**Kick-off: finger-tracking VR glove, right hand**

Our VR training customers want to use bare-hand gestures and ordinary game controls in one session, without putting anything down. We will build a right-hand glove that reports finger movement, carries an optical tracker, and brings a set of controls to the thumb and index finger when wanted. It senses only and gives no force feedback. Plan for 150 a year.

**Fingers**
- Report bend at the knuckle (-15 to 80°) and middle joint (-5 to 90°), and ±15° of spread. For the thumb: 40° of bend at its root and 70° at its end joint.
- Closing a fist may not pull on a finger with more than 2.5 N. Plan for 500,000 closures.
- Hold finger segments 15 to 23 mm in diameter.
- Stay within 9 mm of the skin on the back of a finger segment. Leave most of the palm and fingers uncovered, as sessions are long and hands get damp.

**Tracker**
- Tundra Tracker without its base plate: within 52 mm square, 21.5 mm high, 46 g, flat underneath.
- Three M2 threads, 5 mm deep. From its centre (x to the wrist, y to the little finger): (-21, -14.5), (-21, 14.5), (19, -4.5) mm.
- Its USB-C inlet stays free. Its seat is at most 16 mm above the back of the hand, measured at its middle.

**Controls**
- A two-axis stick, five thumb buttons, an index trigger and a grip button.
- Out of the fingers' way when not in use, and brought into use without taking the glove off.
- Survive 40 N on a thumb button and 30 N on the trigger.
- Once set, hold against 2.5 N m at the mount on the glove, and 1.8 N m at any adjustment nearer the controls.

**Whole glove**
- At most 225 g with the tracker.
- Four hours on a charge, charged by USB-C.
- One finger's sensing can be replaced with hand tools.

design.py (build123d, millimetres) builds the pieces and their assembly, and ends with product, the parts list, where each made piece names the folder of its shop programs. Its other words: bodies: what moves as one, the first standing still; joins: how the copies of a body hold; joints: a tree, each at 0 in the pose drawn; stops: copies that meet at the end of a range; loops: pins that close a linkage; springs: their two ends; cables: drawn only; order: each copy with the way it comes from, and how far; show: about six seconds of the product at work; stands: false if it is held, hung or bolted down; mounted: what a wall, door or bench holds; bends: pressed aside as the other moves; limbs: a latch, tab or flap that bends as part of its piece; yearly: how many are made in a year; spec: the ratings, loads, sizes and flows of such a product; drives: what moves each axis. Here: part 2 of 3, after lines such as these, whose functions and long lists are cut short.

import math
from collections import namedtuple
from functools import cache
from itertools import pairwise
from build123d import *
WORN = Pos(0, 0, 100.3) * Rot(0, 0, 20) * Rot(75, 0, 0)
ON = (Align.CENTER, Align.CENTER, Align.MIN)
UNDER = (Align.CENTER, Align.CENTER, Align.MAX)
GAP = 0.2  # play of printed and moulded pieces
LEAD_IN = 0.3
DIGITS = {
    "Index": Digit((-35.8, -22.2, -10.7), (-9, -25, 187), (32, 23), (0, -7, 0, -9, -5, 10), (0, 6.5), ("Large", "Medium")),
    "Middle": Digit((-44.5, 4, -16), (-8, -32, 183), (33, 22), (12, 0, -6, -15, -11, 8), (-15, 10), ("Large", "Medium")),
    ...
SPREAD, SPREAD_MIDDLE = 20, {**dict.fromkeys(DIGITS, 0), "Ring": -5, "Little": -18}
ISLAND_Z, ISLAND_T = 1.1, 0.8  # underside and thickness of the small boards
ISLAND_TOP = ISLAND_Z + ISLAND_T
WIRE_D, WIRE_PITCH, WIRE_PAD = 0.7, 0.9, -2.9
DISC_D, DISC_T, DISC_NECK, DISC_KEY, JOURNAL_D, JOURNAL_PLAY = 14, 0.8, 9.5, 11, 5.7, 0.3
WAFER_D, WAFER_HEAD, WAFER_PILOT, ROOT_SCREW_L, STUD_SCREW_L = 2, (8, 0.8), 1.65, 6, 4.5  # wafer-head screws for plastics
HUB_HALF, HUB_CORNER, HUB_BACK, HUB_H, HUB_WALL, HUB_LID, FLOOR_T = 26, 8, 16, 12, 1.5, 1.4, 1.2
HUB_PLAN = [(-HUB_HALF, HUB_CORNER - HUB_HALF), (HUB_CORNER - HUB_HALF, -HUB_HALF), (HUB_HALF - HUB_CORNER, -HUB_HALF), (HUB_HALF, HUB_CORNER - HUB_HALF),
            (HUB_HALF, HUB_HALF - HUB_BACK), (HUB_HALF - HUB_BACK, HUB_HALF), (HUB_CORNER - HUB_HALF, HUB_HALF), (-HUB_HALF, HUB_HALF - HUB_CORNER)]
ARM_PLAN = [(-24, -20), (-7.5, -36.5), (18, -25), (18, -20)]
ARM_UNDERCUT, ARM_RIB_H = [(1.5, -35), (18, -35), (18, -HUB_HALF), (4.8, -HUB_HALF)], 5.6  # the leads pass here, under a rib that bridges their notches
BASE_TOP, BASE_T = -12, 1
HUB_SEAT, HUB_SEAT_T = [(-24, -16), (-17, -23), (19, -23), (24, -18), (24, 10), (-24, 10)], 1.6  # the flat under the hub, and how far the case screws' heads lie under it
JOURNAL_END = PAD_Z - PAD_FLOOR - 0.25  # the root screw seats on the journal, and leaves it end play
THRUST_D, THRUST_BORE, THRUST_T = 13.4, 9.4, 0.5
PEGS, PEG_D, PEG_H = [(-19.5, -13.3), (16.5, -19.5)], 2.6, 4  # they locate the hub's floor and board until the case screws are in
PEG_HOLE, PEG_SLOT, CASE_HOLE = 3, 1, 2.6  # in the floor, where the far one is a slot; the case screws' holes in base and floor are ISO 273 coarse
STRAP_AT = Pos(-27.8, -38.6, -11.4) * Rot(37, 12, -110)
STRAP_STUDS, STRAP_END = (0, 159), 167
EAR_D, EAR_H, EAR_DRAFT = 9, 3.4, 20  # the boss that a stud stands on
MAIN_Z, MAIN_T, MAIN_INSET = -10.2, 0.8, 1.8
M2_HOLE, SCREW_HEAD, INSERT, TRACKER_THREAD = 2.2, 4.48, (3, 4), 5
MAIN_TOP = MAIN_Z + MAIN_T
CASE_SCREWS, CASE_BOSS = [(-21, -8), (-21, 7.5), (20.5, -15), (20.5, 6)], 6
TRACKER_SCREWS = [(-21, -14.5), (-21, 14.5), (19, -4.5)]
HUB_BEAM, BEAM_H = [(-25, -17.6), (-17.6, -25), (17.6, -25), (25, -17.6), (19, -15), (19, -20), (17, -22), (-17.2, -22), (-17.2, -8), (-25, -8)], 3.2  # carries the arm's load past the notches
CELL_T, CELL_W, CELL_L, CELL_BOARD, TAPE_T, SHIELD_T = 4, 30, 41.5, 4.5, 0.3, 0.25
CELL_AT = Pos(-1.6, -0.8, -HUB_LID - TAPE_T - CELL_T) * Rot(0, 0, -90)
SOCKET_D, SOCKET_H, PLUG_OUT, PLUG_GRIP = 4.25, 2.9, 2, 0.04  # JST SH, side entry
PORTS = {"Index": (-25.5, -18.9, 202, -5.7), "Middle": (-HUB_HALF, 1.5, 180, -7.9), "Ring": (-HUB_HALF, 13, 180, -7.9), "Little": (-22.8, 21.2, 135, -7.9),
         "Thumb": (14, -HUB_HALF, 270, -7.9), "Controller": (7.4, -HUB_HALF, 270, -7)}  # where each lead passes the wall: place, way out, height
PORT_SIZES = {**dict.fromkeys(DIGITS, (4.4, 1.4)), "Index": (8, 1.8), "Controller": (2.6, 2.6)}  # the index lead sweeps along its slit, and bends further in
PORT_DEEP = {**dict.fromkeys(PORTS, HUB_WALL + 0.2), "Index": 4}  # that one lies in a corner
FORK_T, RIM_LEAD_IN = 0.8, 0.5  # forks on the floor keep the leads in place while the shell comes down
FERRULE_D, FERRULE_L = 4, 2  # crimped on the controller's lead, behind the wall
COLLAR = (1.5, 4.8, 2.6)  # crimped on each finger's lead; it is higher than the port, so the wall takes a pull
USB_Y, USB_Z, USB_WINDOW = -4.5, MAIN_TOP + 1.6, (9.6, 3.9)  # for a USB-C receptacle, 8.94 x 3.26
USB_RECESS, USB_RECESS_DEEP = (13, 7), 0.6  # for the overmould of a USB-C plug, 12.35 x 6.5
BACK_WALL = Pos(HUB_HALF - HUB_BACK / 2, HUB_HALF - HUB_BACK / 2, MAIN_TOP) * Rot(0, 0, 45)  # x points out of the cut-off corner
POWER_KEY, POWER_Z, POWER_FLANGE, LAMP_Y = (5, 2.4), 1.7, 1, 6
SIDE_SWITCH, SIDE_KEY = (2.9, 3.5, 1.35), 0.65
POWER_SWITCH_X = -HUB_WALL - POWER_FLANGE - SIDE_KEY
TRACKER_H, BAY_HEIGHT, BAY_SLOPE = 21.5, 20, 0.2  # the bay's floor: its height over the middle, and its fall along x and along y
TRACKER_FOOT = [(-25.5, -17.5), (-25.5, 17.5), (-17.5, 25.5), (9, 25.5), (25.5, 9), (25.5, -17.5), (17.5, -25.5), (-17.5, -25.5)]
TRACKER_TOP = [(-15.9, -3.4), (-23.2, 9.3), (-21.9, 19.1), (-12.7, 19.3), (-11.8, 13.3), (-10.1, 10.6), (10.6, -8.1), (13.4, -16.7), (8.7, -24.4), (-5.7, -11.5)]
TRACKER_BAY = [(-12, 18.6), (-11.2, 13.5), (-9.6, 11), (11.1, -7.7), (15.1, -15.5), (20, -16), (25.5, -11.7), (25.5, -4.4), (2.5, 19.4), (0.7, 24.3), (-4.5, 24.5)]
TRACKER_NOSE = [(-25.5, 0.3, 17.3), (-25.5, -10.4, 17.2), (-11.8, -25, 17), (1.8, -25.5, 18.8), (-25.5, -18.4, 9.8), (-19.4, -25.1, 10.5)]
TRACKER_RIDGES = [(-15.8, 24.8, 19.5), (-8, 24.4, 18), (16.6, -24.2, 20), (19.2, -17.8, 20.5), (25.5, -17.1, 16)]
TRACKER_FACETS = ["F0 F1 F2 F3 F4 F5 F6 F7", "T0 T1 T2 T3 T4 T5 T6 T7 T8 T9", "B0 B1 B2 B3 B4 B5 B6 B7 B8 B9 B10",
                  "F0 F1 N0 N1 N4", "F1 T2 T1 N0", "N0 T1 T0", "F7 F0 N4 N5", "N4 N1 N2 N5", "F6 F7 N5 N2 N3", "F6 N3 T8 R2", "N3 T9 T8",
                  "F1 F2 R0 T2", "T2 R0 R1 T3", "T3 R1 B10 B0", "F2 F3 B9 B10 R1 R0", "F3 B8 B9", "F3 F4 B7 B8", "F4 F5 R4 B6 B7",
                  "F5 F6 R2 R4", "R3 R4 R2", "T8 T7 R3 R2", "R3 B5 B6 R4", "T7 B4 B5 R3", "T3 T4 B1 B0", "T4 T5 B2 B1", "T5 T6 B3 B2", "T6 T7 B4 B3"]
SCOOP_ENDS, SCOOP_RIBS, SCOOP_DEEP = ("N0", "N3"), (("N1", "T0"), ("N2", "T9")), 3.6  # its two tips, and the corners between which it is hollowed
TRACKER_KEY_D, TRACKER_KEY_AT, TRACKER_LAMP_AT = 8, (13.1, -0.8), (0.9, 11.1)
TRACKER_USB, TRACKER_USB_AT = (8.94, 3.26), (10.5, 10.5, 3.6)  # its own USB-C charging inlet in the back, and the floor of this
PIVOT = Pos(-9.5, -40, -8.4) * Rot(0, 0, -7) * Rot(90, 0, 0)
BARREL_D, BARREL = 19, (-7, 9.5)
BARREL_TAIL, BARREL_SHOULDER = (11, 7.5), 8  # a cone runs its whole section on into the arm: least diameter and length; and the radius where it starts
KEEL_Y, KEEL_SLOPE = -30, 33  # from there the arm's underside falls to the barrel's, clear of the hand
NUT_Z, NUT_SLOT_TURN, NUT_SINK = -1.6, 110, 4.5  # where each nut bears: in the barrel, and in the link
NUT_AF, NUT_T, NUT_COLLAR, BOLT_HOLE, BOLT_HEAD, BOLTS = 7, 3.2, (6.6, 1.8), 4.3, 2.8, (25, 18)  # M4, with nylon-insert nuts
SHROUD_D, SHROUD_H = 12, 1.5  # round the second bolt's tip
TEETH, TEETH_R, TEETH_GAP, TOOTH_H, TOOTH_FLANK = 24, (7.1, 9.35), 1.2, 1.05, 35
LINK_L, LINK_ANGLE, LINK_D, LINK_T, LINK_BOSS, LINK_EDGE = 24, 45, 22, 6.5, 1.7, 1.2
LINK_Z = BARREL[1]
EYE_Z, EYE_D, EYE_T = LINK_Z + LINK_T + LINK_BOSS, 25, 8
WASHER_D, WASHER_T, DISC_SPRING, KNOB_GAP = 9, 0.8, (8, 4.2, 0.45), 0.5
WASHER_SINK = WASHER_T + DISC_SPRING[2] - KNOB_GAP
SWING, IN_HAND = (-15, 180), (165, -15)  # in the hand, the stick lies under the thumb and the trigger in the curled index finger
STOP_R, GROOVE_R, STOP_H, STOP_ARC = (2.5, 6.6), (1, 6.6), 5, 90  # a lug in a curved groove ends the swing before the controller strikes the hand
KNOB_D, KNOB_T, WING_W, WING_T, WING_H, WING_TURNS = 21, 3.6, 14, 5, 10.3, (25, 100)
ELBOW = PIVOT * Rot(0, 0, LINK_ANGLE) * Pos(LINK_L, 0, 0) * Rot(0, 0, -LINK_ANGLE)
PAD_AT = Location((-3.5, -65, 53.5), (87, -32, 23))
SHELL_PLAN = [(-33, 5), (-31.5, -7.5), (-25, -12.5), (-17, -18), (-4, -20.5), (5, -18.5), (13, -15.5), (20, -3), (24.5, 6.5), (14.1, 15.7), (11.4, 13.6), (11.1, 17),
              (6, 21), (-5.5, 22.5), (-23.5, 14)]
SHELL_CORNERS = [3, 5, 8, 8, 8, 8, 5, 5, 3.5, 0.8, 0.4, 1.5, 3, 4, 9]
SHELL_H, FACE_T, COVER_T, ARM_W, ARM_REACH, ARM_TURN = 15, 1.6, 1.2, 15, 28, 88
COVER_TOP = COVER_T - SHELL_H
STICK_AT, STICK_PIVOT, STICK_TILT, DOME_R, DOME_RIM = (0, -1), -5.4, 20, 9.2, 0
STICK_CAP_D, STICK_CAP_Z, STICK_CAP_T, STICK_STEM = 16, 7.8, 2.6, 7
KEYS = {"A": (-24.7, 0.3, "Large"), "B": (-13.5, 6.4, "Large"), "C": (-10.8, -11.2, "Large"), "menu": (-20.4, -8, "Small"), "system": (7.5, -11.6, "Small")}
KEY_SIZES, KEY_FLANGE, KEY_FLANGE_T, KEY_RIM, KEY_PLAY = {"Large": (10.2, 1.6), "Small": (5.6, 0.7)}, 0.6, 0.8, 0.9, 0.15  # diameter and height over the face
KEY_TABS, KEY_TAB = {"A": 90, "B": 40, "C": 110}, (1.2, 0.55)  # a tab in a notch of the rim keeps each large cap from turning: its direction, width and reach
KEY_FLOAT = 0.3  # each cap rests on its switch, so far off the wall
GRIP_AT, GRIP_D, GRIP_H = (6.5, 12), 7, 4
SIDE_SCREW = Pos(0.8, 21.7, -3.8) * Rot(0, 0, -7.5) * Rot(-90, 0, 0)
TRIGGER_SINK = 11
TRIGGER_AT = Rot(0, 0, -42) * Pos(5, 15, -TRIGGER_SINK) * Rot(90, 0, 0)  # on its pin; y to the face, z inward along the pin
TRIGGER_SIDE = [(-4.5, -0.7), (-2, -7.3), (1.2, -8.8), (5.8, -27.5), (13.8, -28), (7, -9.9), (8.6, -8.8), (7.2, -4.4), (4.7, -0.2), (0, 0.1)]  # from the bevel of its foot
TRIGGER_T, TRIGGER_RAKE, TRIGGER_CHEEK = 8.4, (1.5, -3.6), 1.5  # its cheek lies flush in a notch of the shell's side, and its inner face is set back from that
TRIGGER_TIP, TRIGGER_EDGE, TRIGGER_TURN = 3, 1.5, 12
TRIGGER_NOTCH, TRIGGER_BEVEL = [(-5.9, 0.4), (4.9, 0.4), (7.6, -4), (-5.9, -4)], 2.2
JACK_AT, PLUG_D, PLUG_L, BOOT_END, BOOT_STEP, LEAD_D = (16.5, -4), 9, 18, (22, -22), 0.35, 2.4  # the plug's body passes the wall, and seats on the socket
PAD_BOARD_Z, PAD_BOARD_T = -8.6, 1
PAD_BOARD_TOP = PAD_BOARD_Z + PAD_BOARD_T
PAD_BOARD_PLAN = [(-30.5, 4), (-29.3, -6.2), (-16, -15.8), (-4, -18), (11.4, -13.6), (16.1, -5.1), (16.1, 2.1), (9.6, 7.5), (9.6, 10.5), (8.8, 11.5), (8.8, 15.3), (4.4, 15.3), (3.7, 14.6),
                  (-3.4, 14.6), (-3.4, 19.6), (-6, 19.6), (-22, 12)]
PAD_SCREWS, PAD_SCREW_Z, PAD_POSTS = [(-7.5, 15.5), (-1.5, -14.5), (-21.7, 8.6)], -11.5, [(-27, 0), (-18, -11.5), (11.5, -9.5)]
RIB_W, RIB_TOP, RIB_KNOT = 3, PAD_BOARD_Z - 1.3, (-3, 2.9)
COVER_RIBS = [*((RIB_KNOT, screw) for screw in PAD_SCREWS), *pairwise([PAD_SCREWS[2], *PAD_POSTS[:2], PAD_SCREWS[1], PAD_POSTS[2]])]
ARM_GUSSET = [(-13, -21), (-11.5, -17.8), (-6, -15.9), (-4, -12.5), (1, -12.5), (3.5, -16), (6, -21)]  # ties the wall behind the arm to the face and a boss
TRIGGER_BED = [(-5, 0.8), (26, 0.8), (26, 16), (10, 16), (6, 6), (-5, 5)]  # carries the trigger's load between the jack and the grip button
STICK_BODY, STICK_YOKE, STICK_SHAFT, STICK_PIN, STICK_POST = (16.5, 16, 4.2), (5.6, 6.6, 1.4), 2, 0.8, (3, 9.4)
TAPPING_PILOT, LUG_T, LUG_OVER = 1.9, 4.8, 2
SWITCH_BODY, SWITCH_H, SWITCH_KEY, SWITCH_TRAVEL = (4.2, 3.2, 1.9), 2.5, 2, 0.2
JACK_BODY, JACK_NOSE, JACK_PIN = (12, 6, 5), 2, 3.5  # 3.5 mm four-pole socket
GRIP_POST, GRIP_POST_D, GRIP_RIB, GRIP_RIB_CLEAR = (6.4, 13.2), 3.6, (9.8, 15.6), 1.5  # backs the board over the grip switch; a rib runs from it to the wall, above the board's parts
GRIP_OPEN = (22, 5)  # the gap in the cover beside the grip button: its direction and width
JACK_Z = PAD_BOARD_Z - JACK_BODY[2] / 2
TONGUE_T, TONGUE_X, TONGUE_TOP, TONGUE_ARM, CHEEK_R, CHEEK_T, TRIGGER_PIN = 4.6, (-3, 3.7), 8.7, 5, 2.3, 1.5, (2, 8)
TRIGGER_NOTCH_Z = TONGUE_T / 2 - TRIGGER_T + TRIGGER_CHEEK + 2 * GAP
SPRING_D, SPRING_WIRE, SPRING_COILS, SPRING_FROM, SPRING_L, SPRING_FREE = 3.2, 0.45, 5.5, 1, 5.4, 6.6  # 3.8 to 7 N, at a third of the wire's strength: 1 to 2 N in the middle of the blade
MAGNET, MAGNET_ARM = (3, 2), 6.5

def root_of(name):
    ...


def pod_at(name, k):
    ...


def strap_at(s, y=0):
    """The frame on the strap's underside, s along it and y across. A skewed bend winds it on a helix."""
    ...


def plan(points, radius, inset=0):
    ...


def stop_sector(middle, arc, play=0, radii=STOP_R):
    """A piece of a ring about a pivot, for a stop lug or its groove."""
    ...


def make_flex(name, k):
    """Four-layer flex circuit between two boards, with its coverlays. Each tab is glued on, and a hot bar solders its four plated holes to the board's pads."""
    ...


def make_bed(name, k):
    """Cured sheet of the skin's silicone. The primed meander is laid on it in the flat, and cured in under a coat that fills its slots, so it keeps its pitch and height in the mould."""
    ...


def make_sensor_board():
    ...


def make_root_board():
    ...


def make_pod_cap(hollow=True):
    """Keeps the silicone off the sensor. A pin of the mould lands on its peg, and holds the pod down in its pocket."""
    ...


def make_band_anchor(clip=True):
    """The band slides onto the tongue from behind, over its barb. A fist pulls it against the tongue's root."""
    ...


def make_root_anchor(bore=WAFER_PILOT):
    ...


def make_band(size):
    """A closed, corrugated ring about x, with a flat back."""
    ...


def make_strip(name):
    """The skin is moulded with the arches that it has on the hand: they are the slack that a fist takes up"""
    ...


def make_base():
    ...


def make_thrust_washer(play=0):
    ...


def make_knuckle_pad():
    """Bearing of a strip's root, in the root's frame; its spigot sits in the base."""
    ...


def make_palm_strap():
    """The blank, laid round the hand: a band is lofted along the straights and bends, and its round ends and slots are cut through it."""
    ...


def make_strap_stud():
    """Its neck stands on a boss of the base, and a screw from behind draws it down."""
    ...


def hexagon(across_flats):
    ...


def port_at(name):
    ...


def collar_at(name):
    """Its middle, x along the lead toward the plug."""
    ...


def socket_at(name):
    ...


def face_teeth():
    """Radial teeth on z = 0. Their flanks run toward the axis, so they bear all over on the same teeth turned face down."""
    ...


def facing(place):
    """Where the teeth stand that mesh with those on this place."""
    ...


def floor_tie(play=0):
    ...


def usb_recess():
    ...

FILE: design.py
@cache
def make_hub_shell():
    with BuildPart() as barrel:
        with BuildSketch(Plane(PIVOT * Rot(0, 0, 30) * Rot(90, 0, 0))) as half:
            tail = BARREL[0] - BARREL_TAIL[1]
            Polygon((0, tail), (BARREL_TAIL[0] / 2, tail), (BARREL_D / 2, BARREL[0]), (BARREL_D / 2, BARREL[1]), (0, BARREL[1]), align=None)
            fillet(half.vertices().sort_by_distance((BARREL_D / 2, BARREL[0], 0))[0], BARREL_SHOULDER)
        revolve(axis=Axis(Plane(PIVOT).origin, Plane(PIVOT).z_dir))
        with BuildSketch(Plane.YZ) as keel:
            Polygon((0, -HUB_H), (KEEL_Y, -HUB_H), Vector(KEEL_Y, -HUB_H) + Vector(-BARREL_D, 0).rotate(Axis.Z, KEEL_SLOPE), (0, -HUB_H - BARREL_D), align=None)
        extrude(amount=HUB_HALF, both=True, mode=Mode.SUBTRACT)
    with BuildPart() as shell:
        extrude(plan(HUB_PLAN, 3), HUB_H, dir=(0, 0, -1))
        extrude(plan(ARM_PLAN, 1), HUB_H, dir=(0, 0, -1))
        chamfer(shell.edges().group_by(Axis.Z)[-1], 0.5)
        extrude(Pos(0, 0, -ARM_RIB_H) * plan(ARM_UNDERCUT, 0.3), HUB_H, dir=(0, 0, -1), mode=Mode.SUBTRACT)
        add(barrel)
        extrude(Pos(0, 0, -HUB_LID) * plan(HUB_PLAN, 1.5, HUB_WALL), HUB_H - HUB_LID, dir=(0, 0, -1), mode=Mode.SUBTRACT)
        loft([Pos(0, 0, -HUB_H + rise) * plan(HUB_PLAN, 1.5 + RIM_LEAD_IN - rise, HUB_WALL - RIM_LEAD_IN + rise) for rise in (0, RIM_LEAD_IN)], ruled=True, mode=Mode.SUBTRACT)
        extrude(Pos(0, 0, -HUB_LID) * plan(HUB_BEAM, 0.3), BEAM_H, dir=(0, 0, -1))
        extrude(Pos(0, 0, -HUB_H) * floor_tie(GAP), MAIN_Z + HUB_H + GAP, dir=(0, 0, 1), mode=Mode.SUBTRACT)
        with Locations(*[(math.copysign(HUB_HALF - 3, x), y, MAIN_TOP) for x, y in CASE_SCREWS]):  # webs from the bosses to the walls
            Box(4, 3, -MAIN_TOP - HUB_LID, align=ON)
        with Locations(*[(x, y, MAIN_TOP) for x, y in CASE_SCREWS]):
            Cylinder(CASE_BOSS / 2, -MAIN_TOP - HUB_LID, align=ON)
            Cylinder(INSERT[0] / 2, INSERT[1] + 1.5, align=ON, mode=Mode.SUBTRACT)
        with Locations(*[Location((x, y, -HUB_LID - BEAM_H), (180, 0, 0)) for x, y in TRACKER_SCREWS]):
            CounterBoreHole(M2_HOLE / 2, 2.3, BEAM_H)
        for name in PORTS:
            half, top, rim = PORT_SIZES[name][0] / 2 + FORK_T + GAP, PORT_SIZES[name][1] / 2, -HUB_H - PORTS[name][3]
            with BuildSketch(Plane(port_at(name) * Pos(1, 0) * Rot(90, 90, 0))):  # a notch with a flared mouth
                Polygon((0, top), (0, rim), (half + RIM_LEAD_IN, rim), (half, rim + RIM_LEAD_IN), (half, top), align=None)
                mirror(about=Plane.YZ)
            extrude(amount=-PORT_DEEP[name] - 1, mode=Mode.SUBTRACT)
        with BuildSketch(Plane.YZ.offset(HUB_HALF)), Locations((USB_Y, USB_Z)):
            RectangleRounded(*USB_WINDOW, 1)
        extrude(amount=-HUB_WALL, mode=Mode.SUBTRACT)
        with Locations((HUB_HALF - HUB_WALL, USB_Y, USB_Z)):  # open to the rim, so that the socket slides in
            Box(HUB_WALL, USB_WINDOW[0], HUB_H, align=(Align.MIN, Align.CENTER, Align.MAX), mode=Mode.SUBTRACT)
        extrude(usb_recess(), -USB_RECESS_DEEP, mode=Mode.SUBTRACT)
        with BuildSketch(Plane(BACK_WALL * Pos(0, 0, POWER_Z) * Rot(90, 90, 0))):
            SlotOverall(POWER_KEY[0] + 2 * GAP, POWER_KEY[1] + 2 * GAP)
            with Locations((LAMP_Y, 0)):
                Circle(0.8)
        extrude(amount=-HUB_WALL, mode=Mode.SUBTRACT)
        with Locations(BACK_WALL * Pos(-HUB_WALL, 0, 0)):  # the power button's flange floats in this
            Box(KEY_FLOAT, POWER_KEY[0] + 2 + 2 * GAP, 2 * POWER_Z + 0.6, align=(Align.MIN, Align.CENTER, Align.MIN), mode=Mode.SUBTRACT)
        with Locations(PIVOT * Pos(0, 0, BARREL[1])):
            Cylinder(BOLT_HOLE / 2, BOLTS[0] - LINK_T, align=UNDER, mode=Mode.SUBTRACT)
            Cone(BOLT_HOLE / 2, BOLT_HOLE / 2 + LEAD_IN, LEAD_IN, align=UNDER, mode=Mode.SUBTRACT)
        with BuildSketch(Plane(PIVOT * Pos(0, 0, BARREL[1]))):
            add(stop_sector(180 + sum(SWING) / 2, STOP_ARC + SWING[1] - SWING[0], GAP, GROOVE_R))
        extrude(amount=-STOP_H, mode=Mode.SUBTRACT)
        with Locations(PIVOT * Pos(0, 0, BARREL[1])):
            add(face_teeth())
        nut = PIVOT * Pos(0, 0, NUT_Z) * Rot(0, 0, NUT_SLOT_TURN)
        with BuildSketch(Plane(nut)):  # the nut slides in from below onto two of its flats, and a pin through the window pushes it out
            add(hexagon(NUT_AF + GAP))
            Rectangle(BARREL_D / 2 + 1, NUT_AF + GAP, align=(Align.MAX, Align.CENTER))
        extrude(amount=-NUT_T - GAP, mode=Mode.SUBTRACT)
        with BuildSketch(Plane(nut)):
            Circle(NUT_COLLAR[0] / 2 + GAP)
            Rectangle(BARREL_D / 2 + 1, NUT_COLLAR[0] + 2 * GAP, align=(Align.MAX, Align.CENTER))
        extrude(amount=-NUT_T - NUT_COLLAR[1] - GAP, mode=Mode.SUBTRACT)
        with Locations(nut * Pos(0, 0, -(NUT_T + GAP) / 2) * Rot(0, 90, 0)):
            Cylinder(1, BARREL_D / 2, align=ON, mode=Mode.SUBTRACT)
        with BuildSketch(Plane(nut * Pos(NUT_AF - 1, 0, -(NUT_T + GAP) / 2) * Rot(90, 90, 0))):
            SlotCenterToCenter(NUT_AF + GAP, NUT_T + GAP)
        extrude(amount=BARREL_D / 4, mode=Mode.SUBTRACT)
    return shell.part


@cache
def make_hub_floor():
    with BuildPart() as forks:  # they close the shell's notches under and beside the leads
        for name, (width, height) in PORT_SIZES.items():
            with Locations(port_at(name) * Pos(0, 0, height / 2 - 0.1)):
                Box(2 * PORT_DEEP[name] + 1, width + 2 * FORK_T, HUB_H, align=UNDER)
                Box(2 * PORT_DEEP[name] + 1, width, height - 0.1, align=UNDER, mode=Mode.SUBTRACT)
        with Locations((HUB_HALF, USB_Y, USB_Z - USB_WINDOW[1] / 2)):  # and under the socket
            Box(2 * HUB_WALL + 2, USB_WINDOW[0] - 2 * GAP, HUB_H, align=UNDER)
        extrude(usb_recess(), -USB_RECESS_DEEP, mode=Mode.SUBTRACT)
        extrude(plan(HUB_PLAN, 2.9, 0.1), HUB_H, dir=(0, 0, -1), mode=Mode.INTERSECT)
        extrude(plan(HUB_PLAN, 1.5, HUB_WALL), HUB_H - FLOOR_T, dir=(0, 0, -1), mode=Mode.SUBTRACT)
    with BuildPart() as floor:
        extrude(Pos(0, 0, -HUB_H) * plan(HUB_PLAN, 1.5, HUB_WALL + GAP), FLOOR_T, dir=(0, 0, 1))
        chamfer(floor.edges().group_by(Axis.Z)[-1], LEAD_IN)
        extrude(Pos(0, 0, -HUB_H) * floor_tie(), MAIN_Z + HUB_H, dir=(0, 0, 1))
        add(forks)
        with Locations(*[(x, y, -HUB_H) for x, y in CASE_SCREWS]):
            Cylinder(2.5, MAIN_Z + HUB_H, align=ON)
            Hole(CASE_HOLE / 2)
        with BuildSketch(Plane.XY.offset(-HUB_H)):
            near, far = (Vector(peg) for peg in PEGS)
            with Locations(near):
                Circle(PEG_HOLE / 2)
            SlotCenterPoint(far, far + (far - near).normalized() * PEG_SLOT / 2, PEG_HOLE)
        extrude(amount=FLOOR_T, mode=Mode.SUBTRACT)
        with Locations((HUB_HALF - 5, USB_Y, -HUB_H)), GridLocations(0, USB_WINDOW[0] - 1, 1, 2):  # room for the socket's legs
            Box(6, 1.6, FLOOR_T, align=ON, mode=Mode.SUBTRACT)
    return floor.part


@cache
def make_main_board():
    with BuildPart() as board:
        with BuildSketch():
            add(plan(HUB_PLAN, 1.5, MAIN_INSET))
            with Locations(*CASE_SCREWS):
                Circle(M2_HOLE / 2, mode=Mode.SUBTRACT)
            with Locations(*PEGS):
                Circle((PEG_D + GAP) / 2, mode=Mode.SUBTRACT)
        extrude(amount=MAIN_T)
    return board.part


@cache
def make_power_button():
    """In the frame of the hub's cut-off corner."""
    with BuildPart() as button:
        with BuildSketch(Plane.YZ.offset(-HUB_WALL)), Locations((0, POWER_Z)):
            SlotOverall(*POWER_KEY)
        extrude(amount=HUB_WALL + 0.6)
        chamfer(button.edges().group_by(Axis.X)[-1], LEAD_IN)
        with Locations((-HUB_WALL, 0, GAP)):
            Box(POWER_FLANGE, POWER_KEY[0] + 2, 2 * (POWER_Z - GAP) + 0.6, align=(Align.MAX, Align.CENTER, Align.MIN))
    return button.part


@cache
def make_side_switch():
    with BuildPart() as switch:
        Box(*SIDE_SWITCH, align=(Align.MAX, Align.CENTER, Align.MIN))
        with Locations((0, 0, 0.2)):
            Box(0.6, 1.8, 1, align=(Align.MAX, Align.CENTER, Align.MIN), mode=Mode.SUBTRACT)
    return switch.part


@cache
def make_side_switch_key():
    with BuildPart() as key:
        with Locations((-0.3, 0, 0.25)):
            Box(SIDE_KEY + 0.3, 1.7, 0.9, align=(Align.MIN, Align.CENTER, Align.MIN))
    return key.part


@cache
def make_socket(ways):
    """JST SH, 1 mm pitch; its mouth is at the origin and faces +x."""
    with BuildPart() as socket:
        Box(SOCKET_D, ways + 2, SOCKET_H, align=(Align.MAX, Align.CENTER, Align.MIN))
        with Locations((0, 0, 0.5)):
            Box(3, ways + 1, 1.8, align=(Align.MAX, Align.CENTER, Align.MIN), mode=Mode.SUBTRACT)
    return socket.part


@cache
def make_plug(ways):
    with BuildPart() as plug:
        with Locations((0, 0, 0.5)):
            Box(3, ways + 1 + PLUG_GRIP, 1.8, align=(Align.MAX, Align.CENTER, Align.MIN))
        with Locations((0, 0, 0.1)):
            Box(PLUG_OUT, ways + 1, SOCKET_H - 0.2, align=(Align.MIN, Align.CENTER, Align.MIN))
    return plug.part


@cache
def make_lead_collar():
    with BuildPart() as collar:
        Box(*COLLAR)
        fillet(collar.edges().filter_by(Axis.X), 0.6)
        Box(COLLAR[0], 3 * WIRE_PITCH + WIRE_D, WIRE_D, mode=Mode.SUBTRACT)
    return collar.part


@cache
def make_cell():
    with BuildPart() as cell:
        with Locations((-CELL_BOARD / 2, 0, 0)):
            Box(CELL_L - CELL_BOARD, CELL_W, CELL_T, align=ON)
        fillet(cell.edges().filter_by(Axis.X), 1.2)
    return cell.part


@cache
def make_cell_guard():
    with BuildPart() as guard:
        with Locations(((CELL_L - CELL_BOARD) / 2, 0, CELL_T / 2)):
            Box(CELL_BOARD, CELL_W - 1.5, CELL_T - 0.4)
        fillet(guard.edges().group_by(Axis.X)[-1], 0.5)
    return guard.part


@cache
def make_sheet(length, width, thickness):
    with BuildPart() as sheet:
        Box(length, width, thickness, align=ON)
    return sheet.part


@cache
def make_tracker():
    on_bay = lambda x, y: Vector(x, y, BAY_HEIGHT - BAY_SLOPE * (x + y))
    corners = {"F": TRACKER_FOOT, "T": [(x, y, TRACKER_H) for x, y in TRACKER_TOP], "B": [on_bay(*point) for point in TRACKER_BAY], "N": TRACKER_NOSE, "R": TRACKER_RIDGES}
    corner = lambda name: Vector(corners[name[0]][int(name[1:])])
    facets = []
    for names in TRACKER_FACETS:
        points = [corner(name) for name in names.split()]
        rim = Wire.make_polygon(points)
        if rim.common_plane():
            facets.append(Face(rim))
        elif len(points) == 4:
            facets.append(Face.make_surface_from_curves(Edge.make_line(*points[:2]), Edge.make_line(*points[:1:-1])))
        else:
            facets.append(Face.make_surface(rim))
    ribs = [Wire(Edge.make_three_point_arc(corner(a), (corner(a) + corner(b)) / 2 - Vector(0, 0, SCOOP_DEEP), corner(b))) for a, b in SCOOP_RIBS]
    scoop = Shell.make_loft([Vertex(corner(SCOOP_ENDS[0])), *ribs, Vertex(corner(SCOOP_ENDS[1]))], ruled=True)
    key, lamp = (Plane(on_bay(*point), z_dir=(BAY_SLOPE, BAY_SLOPE, 1)) for point in (TRACKER_KEY_AT, TRACKER_LAMP_AT))
    with BuildPart() as tracker:
        add(Solid(Shell([*facets, *scoop.faces()])))
        with BuildSketch(key):  # the seam round its button
            Circle(TRACKER_KEY_D / 2 + 0.3)
            Circle(TRACKER_KEY_D / 2, mode=Mode.SUBTRACT)
        with BuildSketch(lamp):
            Circle(0.6)
        extrude(amount=-0.6, mode=Mode.SUBTRACT)
        with BuildSketch(Plane(TRACKER_USB_AT, x_dir=(1, -1, 0), z_dir=(1, 1, 0))):
            SlotOverall(*TRACKER_USB)
        extrude(amount=HUB_HALF, mode=Mode.SUBTRACT)
        with Locations(*TRACKER_SCREWS):
            Cylinder(1, TRACKER_THREAD, align=ON, mode=Mode.SUBTRACT)
    return tracker.part


# Bracket

@cache
def make_link():
    """Origin on the first pivot, x to the second; z as in the bracket's frame."""
    outer = LINK_Z + LINK_T
    with BuildPart() as link:
        with BuildSketch(Plane.XY.offset(LINK_Z)), Locations((LINK_L / 2, 0)):
            SlotCenterToCenter(LINK_L, LINK_D)
        extrude(amount=LINK_T)
        chamfer(link.edges().group_by(Axis.Z)[0], LEAD_IN)
        chamfer(link.edges().group_by(Axis.Z)[-1], LINK_EDGE)
        with Locations((0, 0, LINK_Z)):
            Cylinder(BARREL_D / 2 + GAP, TEETH_GAP, align=ON, mode=Mode.SUBTRACT)
        with Locations((LINK_L, 0, outer)):
            Cylinder(BARREL_D / 2, LINK_BOSS, align=ON)
        with Locations(facing(Pos(0, 0, LINK_Z)), Pos(LINK_L, 0, EYE_Z)):
            add(face_teeth())
        with Locations((LINK_L, 0, LINK_Z)):
            Cone(SHROUD_D / 2 - SHROUD_H / 2, SHROUD_D / 2, SHROUD_H, align=UNDER)
        with BuildSketch(Plane.XY.offset(LINK_Z + TEETH_GAP)):
            add(stop_sector(180 - LINK_ANGLE, STOP_ARC))
        extrude(amount=LEAD_IN - TEETH_GAP - STOP_H)
        with BuildSketch(Plane.XY.offset(LINK_Z + NUT_SINK)), Locations((LINK_L, 0)):
            add(hexagon(NUT_AF + GAP))
        extrude(amount=-NUT_SINK - SHROUD_H, mode=Mode.SUBTRACT)
        with Locations((0, 0, outer)):
            CounterBoreHole(BOLT_HOLE / 2, WASHER_D / 2 + GAP, WASHER_SINK)
        with Locations((LINK_L, 0, EYE_Z)):
            CounterSinkHole(BOLT_HOLE / 2, BOLT_HOLE / 2 + LEAD_IN, counter_sink_angle=90)
    return link.part


@cache
def make_wing_knob():
    with BuildPart() as wing:
        with BuildSketch(Plane.XZ) as side:
            Rectangle(WING_W, KNOB_T + WING_H, align=(Align.CENTER, Align.MIN))
            fillet(side.vertices().group_by(Axis.Y)[-1], 3)
        extrude(amount=WING_T / 2, both=True)
        fillet(wing.edges().filter_by(Plane.XZ).filter_by(lambda e: e.center().Z > 1), 1.2)
    with BuildPart() as knob:
        Cylinder(KNOB_D / 2, KNOB_T, align=ON)
        fillet(knob.edges().group_by(Axis.Z)[-1], 1)
        add(wing)
        fillet(knob.edges().filter_by_position(Axis.Z, KNOB_T, KNOB_T).filter_by(lambda e: e.radius < 2 if e.geom_type == GeomType.CIRCLE else True), 1.9)
        extrude(hexagon(NUT_AF + 0.1), BOLT_HEAD, mode=Mode.SUBTRACT)
    return knob.part


# Controller

ELBOW_IN_PAD = PAD_AT.inverse() * ELBOW
PLUG_WAY = Pos(JACK_AT[0] - 1, JACK_AT[1], JACK_Z) * Rot(0, 90, 0)

@cache
def make_controller_shell():
    with BuildPart() as eye:
        with Locations((0, 0, EYE_Z)):
            Cylinder(EYE_D / 2, EYE_T, align=ON)
            with Locations(Rot(0, 0, ARM_TURN)):
                Box(ARM_REACH, ARM_W, EYE_T, align=(Align.MIN, Align.CENTER, Align.MIN))
        chamfer(eye.edges().filter_by(Plane.XY), LINK_EDGE)
        with Locations((0, 0, EYE_Z)):
            Cylinder(BARREL_D / 2 + GAP, TEETH_GAP, align=ON, mode=Mode.SUBTRACT)
        with Locations(facing(Pos(0, 0, EYE_Z) * Rot(0, 0, LINK_ANGLE))):
            add(face_teeth())
        with Locations((0, 0, EYE_Z + EYE_T)):
            CounterBoreHole(BOLT_HOLE / 2, WASHER_D / 2 + GAP, WASHER_SINK)
    with BuildPart() as hollow:
        extrude(Pos(0, 0, -FACE_T) * plan(SHELL_PLAN, 0.5, FACE_T), SHELL_H, dir=(0, 0, -1))
        extrude(plan(ARM_GUSSET, 1), -PAD_BOARD_TOP - LEAD_IN, dir=(0, 0, -1), mode=Mode.SUBTRACT)
        with BuildSketch(Plane(TRIGGER_AT * Pos(0, 0, TONGUE_T / 2))):  # leaves the block that the pulled trigger stops on
            with Locations(Rot(0, 0, -TRIGGER_TURN) * Pos(TONGUE_X[1], 0)):
                Rectangle(8, 2 * TRIGGER_SINK, align=(Align.MIN, Align.MIN))
            with Locations((0, TONGUE_ARM + SPRING_D / 2 + 0.4)):
                Rectangle(20, TRIGGER_SINK, align=(Align.MIN, Align.MIN), mode=Mode.INTERSECT)
        extrude(amount=-2 * TONGUE_T, mode=Mode.SUBTRACT)
    with BuildPart() as shell:
        with BuildSketch() as outline:
            Polygon(*SHELL_PLAN, align=None)
            for corner, radius in zip(SHELL_PLAN, SHELL_CORNERS):
                fillet(outline.vertices().sort_by_distance((*corner, 0))[0], radius)
        extrude(amount=-SHELL_H)
        fillet(shell.edges().group_by(Axis.Z)[-1], 1.3)
        fillet(shell.edges().group_by(Axis.Z)[0], 0.6)
        with Locations(ELBOW_IN_PAD):
            add(eye)
        add(hollow, mode=Mode.SUBTRACT)
        with Locations(*[(x, y, PAD_BOARD_TOP) for x, y in PAD_SCREWS]):
            Cylinder(2.4, -PAD_BOARD_TOP - FACE_T, align=ON)
            Cylinder(TAPPING_PILOT / 2, -PAD_BOARD_TOP - 1.2, align=ON, mode=Mode.SUBTRACT)
        with BuildSketch(Plane.XY.offset(-FACE_T)):
            SlotCenterPoint((Vector(GRIP_POST) + Vector(GRIP_RIB)) / 2, GRIP_RIB, FACE_T)
        extrude(amount=PAD_BOARD_TOP + GRIP_RIB_CLEAR + FACE_T)
        with Locations((*GRIP_POST, PAD_BOARD_TOP)):
            Cylinder(GRIP_POST_D / 2, -PAD_BOARD_TOP - FACE_T, align=ON)
        for x, y, size in KEYS.values():
            radius = KEY_SIZES[size][0] / 2 + KEY_PLAY
            with Locations((x, y)):
                if size == "Large":
                    Cone(radius + 1.5, radius + 0.7, KEY_RIM, align=ON)
                Cylinder(radius, 2 * FACE_T, mode=Mode.SUBTRACT)
        for key, turn in KEY_TABS.items():
            with Locations(Pos(*KEYS[key][:2]) * Rot(0, 0, turn)):
                Box(KEY_SIZES["Large"][0] / 2 + KEY_TAB[1] + KEY_PLAY, KEY_TAB[0] + 2 * KEY_PLAY, 2 * FACE_T, align=(Align.MIN, Align.CENTER, Align.CENTER), mode=Mode.SUBTRACT)
        with Locations((*STICK_AT, STICK_PIVOT + 0.1)):
            Sphere(DOME_R + LEAD_IN, arc_size1=math.degrees(math.asin((-FACE_T - STICK_PIVOT - 0.2) / (DOME_R + LEAD_IN))), align=None, mode=Mode.SUBTRACT)
        with Locations(STICK_AT):  # the stick's cap passes, so that the board comes out with it
            Cylinder(STICK_CAP_D / 2 + KEY_PLAY, 2 * FACE_T, mode=Mode.SUBTRACT)
        with BuildSketch(Plane(TRIGGER_AT * Pos(0, 0, TRIGGER_NOTCH_Z))):
            Polygon(*TRIGGER_NOTCH[::-1], align=None)
        extrude(amount=-2 * FACE_T, mode=Mode.SUBTRACT)
        with BuildSketch(Plane(TRIGGER_AT * Pos(*TRIGGER_NOTCH[-1], TRIGGER_NOTCH_Z) * Rot(0, -90, 0))):  # the corner beside it is bevelled
            Polygon((0, 0), (TRIGGER_BEVEL, 0), (0, TRIGGER_BEVEL), align=None)
        extrude(amount=-2 * FACE_T, mode=Mode.SUBTRACT)
        with Locations((*GRIP_AT, -SHELL_H)):  # room for the grip button's flange
            Cylinder(GRIP_D / 2 + KEY_FLANGE + KEY_PLAY, COVER_T + KEY_FLOAT + KEY_FLANGE_T + 3 * SWITCH_TRAVEL, align=ON, mode=Mode.SUBTRACT)
        with Locations(SIDE_SCREW):
            Cylinder(1.2, 2 * FACE_T + 1, mode=Mode.SUBTRACT)
        with Locations(PLUG_WAY):
            Cylinder(PLUG_D / 2 + GAP, PLUG_L, align=ON, mode=Mode.SUBTRACT)
    return shell.part


@cache
def make_controller_cover():
    floor, cheek = COVER_TOP + TRIGGER_SINK, TONGUE_T / 2 + KEY_PLAY
    outline = plan(SHELL_PLAN, 0.5, FACE_T + KEY_PLAY)
    with BuildPart() as post:  # the trigger's spring bears on it
        with Locations(TRIGGER_AT * Pos(SPRING_FROM + SPRING_L, floor, 0)):
            Box(TONGUE_T, TONGUE_ARM + SPRING_D / 2 + 0.1 - floor, TONGUE_T, align=(Align.MIN, Align.MIN, Align.CENTER))
        extrude(outline, SHELL_H, dir=(0, 0, -1), mode=Mode.INTERSECT)
    with BuildPart() as cover:
        extrude(Pos(0, 0, -SHELL_H) * outline, COVER_T, dir=(0, 0, 1))
        with BuildSketch(Plane.XY.offset(COVER_TOP)):
            Polygon(*TRIGGER_BED, align=None)
            for start, end in COVER_RIBS:
                SlotCenterPoint((Vector(start) + Vector(end)) / 2, end, RIB_W)
            add(outline, mode=Mode.INTERSECT)
        extrude(amount=RIB_TOP - COVER_TOP)
        with Locations(*[(x, y, COVER_TOP) for x, y in PAD_POSTS]):  # they back the board where the thumb presses
            Cylinder(RIB_W / 2 + GAP, PAD_BOARD_Z - COVER_TOP, align=ON)
        with Locations(*[(x, y, COVER_TOP) for x, y in PAD_SCREWS]):
            Cylinder(3.2, PAD_BOARD_Z - COVER_TOP, align=ON)
        with Locations(*[Location((x, y, -SHELL_H), (180, 0, 0)) for x, y in PAD_SCREWS]):
            CounterBoreHole(1.2, 2.3, PAD_SCREW_Z + SHELL_H)
        with Locations(SIDE_SCREW * Pos(0, -LUG_OVER, -FACE_T - KEY_PLAY)):  # the lug for the side screw
            Box(6, SIDE_SCREW.position.Z + LUG_OVER - COVER_TOP, LUG_T, align=(Align.CENTER, Align.MIN, Align.MAX))
        with Locations(SIDE_SCREW):
            Cylinder(TAPPING_PILOT / 2, FACE_T + LUG_T + 0.5, align=UNDER, mode=Mode.SUBTRACT)
        with Locations((*GRIP_AT, COVER_TOP)):
            Cylinder(GRIP_D / 2 + KEY_FLANGE + KEY_PLAY, SHELL_H, align=ON, mode=Mode.SUBTRACT)
            Cylinder(GRIP_D / 2 + KEY_PLAY, COVER_T, align=UNDER, mode=Mode.SUBTRACT)
            with Locations(Rot(0, 0, GRIP_OPEN[0])):  # open to the edge, where only a sliver would stand
                Box(GRIP_D / 2 + 1.5, GRIP_OPEN[1], COVER_T, align=(Align.MIN, Align.CENTER, Align.MAX), mode=Mode.SUBTRACT)
        with BuildSketch(Plane(TRIGGER_AT * Pos(0, 0, cheek)), Plane(TRIGGER_AT * Pos(0, 0, -cheek - CHEEK_T))):
            Circle(CHEEK_R)
        extrude(amount=CHEEK_T)
        with Locations(TRIGGER_AT):
            Cylinder(TRIGGER_PIN[0] / 2 + 0.025, 2 * TRIGGER_PIN[1], mode=Mode.SUBTRACT)
        with Locations(TRIGGER_AT * Pos(0, -TRIGGER_PIN[0] / 2 - GAP, cheek + CHEEK_T)):  # the pin slides in along this groove
            Box(TRIGGER_PIN[0] + 2 * GAP, 2 * CHEEK_R, TRIGGER_PIN[1] + 1, align=(Align.CENTER, Align.MIN, Align.MIN), mode=Mode.SUBTRACT)
        with Locations(TRIGGER_AT * Pos(TONGUE_X[0] - GAP, 0, 0)):
            Box(TONGUE_X[1] - TONGUE_X[0] + 1, TRIGGER_SINK, 2 * cheek, align=(Align.MIN, Align.CENTER, Align.CENTER), mode=Mode.SUBTRACT)
        add(post)
        with Locations(PLUG_WAY):
            Cylinder(PLUG_D / 2 + GAP, PLUG_L, align=ON, mode=Mode.SUBTRACT)
        with Locations(TRIGGER_AT * Pos(SPRING_FROM + SPRING_L, TONGUE_ARM, 0) * Rot(0, -90, 0)):
            Cone(SPRING_D / 2 - SPRING_WIRE - 0.1, 0.6, 0.8, align=ON)
    return cover.part


@cache
def make_trigger():
    """At rest its foot lies on the cover; pulled, its tongue stops on a block in the shell."""
    back = TRIGGER_SINK - SHELL_H
    relief = math.radians(TRIGGER_TURN + 4)
    knee = -back * math.tan(relief / 2)
    heel = (-2 * TONGUE_T, back - (knee + 2 * TONGUE_T) * math.tan(relief))
    with BuildPart() as trigger:
        with BuildSketch(Plane.XY.offset(TONGUE_T / 2 - TRIGGER_T)) as side:
            Polygon(*TRIGGER_SIDE, align=None)
            fillet(side.vertices().sort_by(Axis.Y)[:2], TRIGGER_TIP)
        rake = Vector(*TRIGGER_RAKE, TRIGGER_T)
        extrude(amount=rake.length, dir=rake.normalized())
        fillet(trigger.edges().filter_by(Plane.XY).filter_by(lambda e: e.center().Y < -SHELL_H), TRIGGER_EDGE)
        with BuildSketch(Plane.XY.offset(TONGUE_T / 2)):
            Polygon(heel, (knee, back), (2 * TONGUE_T, back), (2 * TONGUE_T, 1), (heel[0], 1), align=None)
        extrude(amount=TRIGGER_CHEEK - TRIGGER_T, mode=Mode.SUBTRACT)
        with BuildSketch():
            Polygon((1.2 + TONGUE_X[0], back - 2), (TONGUE_X[1] + 0.7, back - 2), (TONGUE_X[1], 0), (TONGUE_X[1], TONGUE_TOP), (TONGUE_X[0], TONGUE_TOP), (TONGUE_X[0], 0), align=None)
            Circle(TRIGGER_PIN[0] / 2 + 0.1, mode=Mode.SUBTRACT)
        extrude(amount=TONGUE_T / 2, both=True)
        with Locations(Pos(SPRING_FROM, TONGUE_ARM) * Rot(0, 90, 0)):
            Cylinder(SPRING_D / 2 + 0.1, SPRING_L, align=ON, mode=Mode.SUBTRACT)
        with Locations(Pos(TONGUE_X[0], MAGNET_ARM) * Rot(0, 90, 0)):
            Cylinder(MAGNET[0] / 2 + 0.025, MAGNET[1], align=ON, mode=Mode.SUBTRACT)
    return trigger.part


@cache
def make_controller_board():
    with BuildPart() as board:
        with BuildSketch():
            add(plan(PAD_BOARD_PLAN, 0.6))
            with Locations(*PAD_SCREWS):
                Circle(1.2, mode=Mode.SUBTRACT)
        extrude(amount=PAD_BOARD_T)
    return board.part


@cache
def make_key_cap(diameter, height, wall, reach, tab=False):
    """Origin on the outside of the wall; its stem reaches down to the switch."""
    with BuildPart() as cap:
        with Locations((0, 0, -wall)):
            Cylinder(diameter / 2, wall + height, align=ON)
            fillet(cap.edges().group_by(Axis.Z)[-1], 0.5)
            Cylinder(diameter / 2, KEY_FLOAT, align=UNDER)
        with Locations((0, 0, -wall - KEY_FLOAT)):
            Cylinder(diameter / 2 + KEY_FLANGE, KEY_FLANGE_T, align=UNDER)
            if tab:
                Box(diameter / 2 + KEY_TAB[1], KEY_TAB[0], KEY_FLOAT + wall + KEY_RIM, align=(Align.MIN, Align.CENTER, Align.MIN))
        Cylinder(1.2, reach, align=UNDER)
    return cap.part


def make_button(size):
    return make_key_cap(*KEY_SIZES[size], FACE_T, -PAD_BOARD_TOP - SWITCH_H, size == "Large")


def make_grip_button():
    return make_key_cap(GRIP_D, GRIP_H, COVER_T, SHELL_H + PAD_BOARD_Z - SWITCH_H)


@cache
def make_switch():
    with BuildPart() as switch:
        Box(*SWITCH_BODY, align=ON)
        with Locations((0, 0, SWITCH_BODY[2])):
            Cylinder(SWITCH_KEY / 2 + 0.05, 1.2, align=UNDER, mode=Mode.SUBTRACT)
    return switch.part


@cache
def make_switch_key():
    with BuildPart() as key:
        with Locations((0, 0, SWITCH_H)):
            Cylinder(SWITCH_KEY / 2, 1.4, align=UNDER)
    return key.part


@cache
def make_stick_body():
    """Origin at the gimbal's centre."""
    with BuildPart() as body:
        with Locations((0, 0, PAD_BOARD_TOP - STICK_PIVOT)):
            Box(*STICK_BODY, align=ON)
        fillet(body.edges().filter_by(Axis.Z), 2)
        floor = STICK_YOKE[1] / 2 * math.sin(math.radians(STICK_TILT)) + STICK_YOKE[2] / 2 * math.cos(math.radians(STICK_TILT))
        with Locations((0, 0, -floor)):
            Box(STICK_YOKE[0] + 0.1, STICK_YOKE[1] + 1, STICK_BODY[2], align=ON, mode=Mode.SUBTRACT)
        Cylinder(STICK_PIN / 2 + 0.025, STICK_YOKE[0] + 3.1, rotation=(0, 90, 0), mode=Mode.SUBTRACT)
    return body.part


@cache
def make_stick_yoke():
    tilt = math.radians(STICK_TILT)
    with BuildPart() as yoke:
        Box(*STICK_YOKE)
        Cylinder(STICK_PIN / 2, STICK_YOKE[0] + 3, rotation=(0, 90, 0))
        Box(STICK_SHAFT / math.cos(tilt) + STICK_YOKE[2] * math.tan(tilt), STICK_SHAFT + 0.1, STICK_YOKE[2], mode=Mode.SUBTRACT)
        Cylinder(STICK_PIN / 2 + 0.025, STICK_YOKE[1], rotation=(90, 0, 0), mode=Mode.SUBTRACT)
    return yoke.part


@cache
def make_stick_lever():
    with BuildPart() as lever:
        with Locations((0, 0, -STICK_YOKE[2] / 2)):
            Cylinder(STICK_SHAFT / 2, STICK_POST[1], align=ON)
        Cylinder(STICK_PIN / 2, STICK_YOKE[1] - 1, rotation=(90, 0, 0))
        with Locations((0, 0, STICK_BODY[2])):
            Cylinder(STICK_POST[0] / 2, STICK_POST[1] - STICK_BODY[2], align=ON)
    return lever.part


@cache
def make_stick_cap():
    rim, under = DOME_RIM - STICK_PIVOT, STICK_CAP_Z - STICK_PIVOT
    with BuildPart() as cap:
        with BuildSketch(Plane.XZ) as half:
            Circle(DOME_R)
            Circle(DOME_R - 1, mode=Mode.SUBTRACT)
            with Locations((0, rim)):
                Rectangle(DOME_R, DOME_R, align=(Align.MIN, Align.MIN), mode=Mode.INTERSECT)
                Rectangle(STICK_STEM / 2, under - rim, align=(Align.MIN, Align.MIN))
            with Locations((0, under)):
                Rectangle(STICK_CAP_D / 2, STICK_CAP_T, align=(Align.MIN, Align.MIN))
            fillet(half.vertices().group_by(Axis.X)[-1], 1.1)
            Rectangle(STICK_POST[0] / 2 + 0.025, STICK_POST[1], align=(Align.MIN, Align.MIN), mode=Mode.SUBTRACT)
        revolve(axis=Axis.Z)
    return cap.part


@cache
def make_jack():
    """Its mouth is at the origin and faces +x."""
    with BuildPart() as jack:
        with Locations((-JACK_NOSE, 0, 0)):
            Box(*JACK_BODY, align=(Align.MAX, Align.CENTER, Align.CENTER))
        with Locations(Rot(0, -90, 0)):
            Cylinder(JACK_BODY[2] / 2 - 0.05, JACK_NOSE, align=ON)
            Cylinder((JACK_PIN - PLUG_GRIP) / 2, JACK_BODY[0] + JACK_NOSE, align=ON, mode=Mode.SUBTRACT)
    return jack.part


def boot_ends():
    """A point near the outer end of the plug's body, and the end of its swept-back boot, from the socket's mouth."""
    return Vector(PLUG_L - PLUG_D / 2 + 0.8, 0), Vector(*BOOT_END) - Vector(*JACK_AT)


@cache
def make_angled_plug():
    """A standard 3.5 mm plug: 14 mm of pin, straight out of its body."""
    start, end = boot_ends()
    reach = (end - start).length
    with BuildPart() as plug:
        with Locations(Rot(0, 90, 0)):
            Cylinder(PLUG_D / 2, PLUG_L, align=ON)
            chamfer(plug.edges().group_by(Axis.X)[0], 1.3)
            fillet(plug.edges().group_by(Axis.X)[-1], 2)
            Cylinder(JACK_PIN / 2, JACK_BODY[0] + JACK_NOSE, align=UNDER)
        with Locations((PLUG_L / 2, PLUG_D / 2, 0)):  # the seam of its moulding
            Box(PLUG_L - 4.4, 0.3, 0.4)
        with Locations(Plane(start, z_dir=end - start)):
            Cone(PLUG_D / 2 - 1.3, LEAD_D + 2 * BOOT_STEP, reach / 2, align=ON)
            Cone(LEAD_D + 2 * BOOT_STEP, LEAD_D, reach, align=ON)
    return plug.part


# Standard parts

@cache
def make_screw(d, length, head, height, sunk=True):
    """Pan head, with its recess; those that lie sunk are drawn with a chamfer"""
    with BuildPart() as screw:
        Cylinder(head / 2, height, align=ON)
        if sunk:
            chamfer(screw.edges().group_by(Axis.Z)[-1], height * 0.4)
        else:
            fillet(screw.edges().group_by(Axis.Z)[-1], height * 0.8)
        Cylinder(d / 2, length, align=UNDER)
        extrude(Pos(0, 0, height / 2) * hexagon(0.6 * d), height, mode=Mode.SUBTRACT)
    return screw.part


@cache
def make_wafer_screw(length):
    with BuildPart() as screw:
        Cylinder(WAFER_HEAD[0] / 2, WAFER_HEAD[1], align=ON)
        chamfer(screw.edges().group_by(Axis.Z)[-1], LEAD_IN)
        Cylinder(WAFER_D / 2, length, align=UNDER)
        extrude(Pos(0, 0, 0.1) * hexagon(1.3), WAFER_HEAD[1], mode=Mode.SUBTRACT)
    return screw.part


@cache
def make_countersunk_screw(d=2, length=8, head=SCREW_HEAD):
    with BuildPart() as screw:
        Cone(d / 2, head / 2, (head - d) / 2, align=UNDER)
        Cylinder(d / 2, length, align=UNDER)
        extrude(hexagon(1.3), -0.8, mode=Mode.SUBTRACT)
    return screw.part


@cache
def make_bolt(length):
    with BuildPart() as bolt:
        extrude(hexagon(NUT_AF), BOLT_HEAD)
        Cylinder(2, length, align=UNDER)
    return bolt.part


@cache
def make_nut():
    with BuildPart() as nut:
        extrude(hexagon(NUT_AF), NUT_T)
        Cylinder(NUT_COLLAR[0] / 2, NUT_T + NUT_COLLAR[1], align=ON)
        chamfer(nut.edges().group_by(Axis.Z)[-1], LEAD_IN)
        Hole(2)
    return nut.part


@cache
def make_round(outside, bore, length, align=ON):
    """Washers, inserts, pins, the magnet and the spring."""
    with BuildPart() as piece:
        Cylinder(outside / 2, length, align=align)
        if bore:
            Cylinder(bore / 2, length, align=align, mode=Mode.SUBTRACT)
    return piece.part


# Where things lie

HAND, BRACKET, LINK, SECOND_PIVOT, PAD = WORN, WORN * PIVOT, WORN * PIVOT * Rot(0, 0, LINK_ANGLE), WORN * ELBOW, WORN * PAD_AT
TRIGGER, STICK, JACK, POWER = PAD * TRIGGER_AT, PAD * Pos(*STICK_AT, STICK_PIVOT), PAD * Pos(*JACK_AT, JACK_Z), WORN * BACK_WALL
FLIP = Rot(180, 0, 0)
ROOTS = {name: WORN * root_of(name) for name in DIGITS}
PODS = {(name, k): ROOTS[name] * pod_at(name, k) for name in DIGITS for k in (0, 1)}
SEATS = (BRACKET * Pos(0, 0, LINK_Z + LINK_T - WASHER_SINK), SECOND_PIVOT * Pos(0, 0, EYE_Z + EYE_T - WASHER_SINK))  # where each pivot's washers bear
KNOBS = [seat * Pos(0, 0, WASHER_T + DISC_SPRING[2]) * Rot(0, 0, turn) for seat, turn in zip(SEATS, WING_TURNS)]
SWITCHES = [*(PAD * Pos(x, y, PAD_BOARD_TOP) for x, y, _ in KEYS.values()), PAD * Pos(*GRIP_AT, PAD_BOARD_Z) * Rot(0, 0, 90) * FLIP]
POWER_SWITCH = POWER * Pos(POWER_SWITCH_X, 0)
FERRULE = HAND * port_at("Controller") * Pos(-HUB_WALL, 0, 0) * Rot(0, -90, 0)
STUDS = [HAND * STRAP_AT * strap_at(s) for s in STRAP_STUDS]
LEADS = [*DIGITS, "Controller"]


def bands_of(size):
    return [(name, k) for name, k in PODS if DIGITS[name].bands[k] == size]


def keys_of(size):
    return [key for key in KEYS if KEYS[key][2] == size]


if __name__ == "__main__":
    assembly = Compound(children=[
        HAND * make_hub_shell(),  # Hub shell-1
        HAND * make_hub_floor(),  # Hub floor-1
        HAND * make_tracker(),  # Tracker-1
        HAND * make_base(),  # Base-1
        HAND * STRAP_AT * make_palm_strap(),  # Palm strap-1
        *[stud * make_strap_stud() for stud in STUDS],  # Strap stud
        *[stud * Pos(0, 0, -EAR_H) * FLIP * make_wafer_screw(STUD_SCREW_L) for stud in STUDS],  # Stud screw
        HAND * Pos(0, 0, MAIN_Z) * make_main_board(),  # Main board-1
        *[HAND * socket_at(name) * make_socket(4) for name in LEADS],  # Lead socket
        *[HAND * socket_at(name) * make_plug(4) for name in LEADS],  # Lead plug
        FERRULE * make_round(FERRULE_D, LEAD_D, FERRULE_L),  # Lead ferrule-1
        *[HAND * collar_at(name) * make_lead_collar() for name in DIGITS],  # Lead collar
        HAND * socket_at("Cell") * make_socket(3),  # Cell socket-1
        HAND * socket_at("Cell") * make_plug(3),  # Cell plug-1
        HAND * CELL_AT * make_cell(),  # Cell-1
        HAND * CELL_AT * make_cell_guard(),  # Cell guard-1
        HAND * CELL_AT * Pos(-CELL_BOARD / 2, 0, CELL_T) * make_sheet(30, 25, TAPE_T),  # Cell tape-1
        HAND * CELL_AT * Pos(0, 0, -SHIELD_T) * make_sheet(CELL_L, CELL_W, SHIELD_T),  # Cell shield-1
        POWER * make_power_button(),  # Power button-1
        POWER_SWITCH * make_side_switch(),  # Power switch-1
        POWER_SWITCH * make_side_switch_key(),  # Power switch key-1
        *[HAND * Pos(x, y, MAIN_TOP) * FLIP * make_round(INSERT[0], 2, INSERT[1], UNDER) for x, y in CASE_SCREWS],  # Insert
        *[HAND * Pos(x, y, BASE_TOP - HUB_SEAT_T) * FLIP * make_countersunk_screw() for x, y in CASE_SCREWS],  # Case screw
        *[HAND * Pos(x, y, -HUB_LID) * FLIP * make_screw(2, 5, 4, 1.6) for x, y in TRACKER_SCREWS],  # Tracker screw
        ROOTS["Index"] * make_strip("Index"),  # Index strip-1
        ROOTS["Index"] * make_flex("Index", 0),  # Index knuckle flex-1
        ROOTS["Index"] * make_flex("Index", 1),  # Index joint flex-1
        ROOTS["Index"] * make_bed("Index", 0),  # Index knuckle bed-1
        ROOTS["Index"] * make_bed("Index", 1),  # Index joint bed-1
        ROOTS["Middle"] * make_strip("Middle"),  # Middle strip-1
        ROOTS["Middle"] * make_flex("Middle", 0),  # Middle knuckle flex-1
        ROOTS["Middle"] * make_flex("Middle", 1),  # Middle joint flex-1
        ROOTS["Middle"] * make_bed("Middle", 0),  # Middle knuckle bed-1
        ROOTS["Middle"] * make_bed("Middle", 1),  # Middle joint bed-1
        ROOTS["Ring"] * make_strip("Ring"),  # Ring strip-1
        ROOTS["Ring"] * make_flex("Ring", 0),  # Ring knuckle flex-1
        ROOTS["Ring"] * make_flex("Ring", 1),  # Ring joint flex-1
        ROOTS["Ring"] * make_bed("Ring", 0),  # Ring knuckle bed-1
        ROOTS["Ring"] * make_bed("Ring", 1),  # Ring joint bed-1
        ROOTS["Little"] * make_strip("Little"),  # Little strip-1
        ROOTS["Little"] * make_flex("Little", 0),  # Little knuckle flex-1
        ROOTS["Little"] * make_flex("Little", 1),  # Little joint flex-1
        ROOTS["Little"] * make_bed("Little", 0),  # Little knuckle bed-1
        ROOTS["Little"] * make_bed("Little", 1),  # Little joint bed-1
        ROOTS["Thumb"] * make_strip("Thumb"),  # Thumb strip-1
        ROOTS["Thumb"] * make_flex("Thumb", 0),  # Thumb knuckle flex-1
        ROOTS["Thumb"] * make_flex("Thumb", 1),  # Thumb joint flex-1
        ROOTS["Thumb"] * make_bed("Thumb", 0),  # Thumb knuckle bed-1
        ROOTS["Thumb"] * make_bed("Thumb", 1),  # Thumb joint bed-1
        *[ROOTS[name] * Rot(0, 0, SPREAD_MIDDLE[name]) * make_knuckle_pad() for name in DIGITS],  # Knuckle pad
        *[root * Pos(0, 0, -DISC_T - THRUST_T) * make_thrust_washer() for root in ROOTS.values()],  # Thrust washer
        *[root * make_root_anchor() for root in ROOTS.values()],  # Root anchor
        *[root * Pos(0, 0, ISLAND_Z) * make_root_board() for root in ROOTS.values()],  # Root board
        *[root * Pos(0, 0, JOURNAL_END) * FLIP * make_wafer_screw(ROOT_SCREW_L) for root in ROOTS.values()],  # Root screw
        *[pod * make_band_anchor() for pod in PODS.values()],  # Band anchor
        *[PODS[name, 0] * Pos(0, 0, ISLAND_Z) * make_sensor_board() for name in DIGITS],  # Sensor board
        *[PODS[name, 1] * Pos(0, 0, ISLAND_Z) * make_sensor_board() for name in DIGITS],  # Tip sensor board
        *[pod * Pos(0, 0, ISLAND_TOP) * make_pod_cap() for pod in PODS.values()],  # Pod cap
        *[PODS[pod] * make_band("Large") for pod in bands_of("Large")],  # Large band
        *[PODS[pod] * make_band("Medium large") for pod in bands_of("Medium large")],  # Medium large band
        *[PODS[pod] * make_band("Medium") for pod in bands_of("Medium")],  # Medium band
        *[PODS[pod] * make_band("Small medium") for pod in bands_of("Small medium")],  # Small medium band
        *[PODS[pod] * make_band("Small") for pod in bands_of("Small")],  # Small band
        *[PODS[pod] * make_band("Extra small") for pod in bands_of("Extra small")],  # Extra small band
        LINK * make_link(),  # Link-1
        BRACKET * Pos(0, 0, NUT_Z) * Rot(0, 0, NUT_SLOT_TURN) * FLIP * make_nut(),  # Pivot nut-1
        LINK * Pos(LINK_L, 0, LINK_Z + NUT_SINK) * FLIP * make_nut(),  # Pivot nut-2
        *[seat * make_round(WASHER_D, BOLT_HOLE, WASHER_T) for seat in SEATS],  # Washer
        *[seat * Pos(0, 0, WASHER_T) * make_round(*DISC_SPRING) for seat in SEATS],  # Disc spring
        KNOBS[0] * make_bolt(BOLTS[0]),  # Swing bolt-1
        KNOBS[1] * make_bolt(BOLTS[1]),  # Tilt bolt-1
        *[knob * make_wing_knob() for knob in KNOBS],  # Wing knob
        PAD * make_controller_shell(),  # Controller shell-1
        PAD * make_controller_cover(),  # Controller cover-1
        PAD * Pos(0, 0, PAD_BOARD_Z) * make_controller_board(),  # Controller board-1
        *[PAD * Pos(*KEYS[key][:2]) * Rot(0, 0, KEY_TABS[key]) * make_button("Large") for key in keys_of("Large")],  # Large button
        *[PAD * Pos(*KEYS[key][:2]) * make_button("Small") for key in keys_of("Small")],  # Small button
        PAD * Pos(*GRIP_AT, -SHELL_H) * FLIP * make_grip_button(),  # Grip button-1
        *[place * make_switch() for place in SWITCHES],  # Switch
        *[place * make_switch_key() for place in SWITCHES],  # Switch key
        STICK * make_stick_body(),  # Stick body-1
        STICK * make_stick_yoke(),  # Stick yoke-1
        STICK * make_stick_lever(),  # Stick lever-1
        STICK * make_stick_cap(),  # Stick cap-1
        TRIGGER * make_trigger(),  # Trigger-1
        TRIGGER * Pos(0, 0, -TONGUE_T / 2 - KEY_PLAY - CHEEK_T) * make_round(TRIGGER_PIN[0], 0, TRIGGER_PIN[1]),  # Trigger pin-1
        TRIGGER * Pos(SPRING_FROM, TONGUE_ARM) * Rot(0, 90, 0) * make_round(SPRING_D, SPRING_D - 2 * SPRING_WIRE, SPRING_L),  # Trigger spring-1
        TRIGGER * Pos(TONGUE_X[0], MAGNET_ARM) * Rot(0, 90, 0) * make_round(MAGNET[0], 0, MAGNET[1]),  # Trigger magnet-1
        JACK * make_jack(),  # Jack-1
        JACK * make_angled_plug(),  # Angled plug-1
        *[PAD * Pos(x, y, PAD_SCREW_Z) * FLIP * make_screw(2.2, 9.5, 4.2, 1.8) for x, y in PAD_SCREWS],  # Cover screw
        PAD * SIDE_SCREW * make_screw(2.2, 6.5, 4.2, 1.8, sunk=False),  # Side screw-1
    ])


def at(frame, *point):
    return [round(v, 3) for v in (frame * Pos(*point)).position]
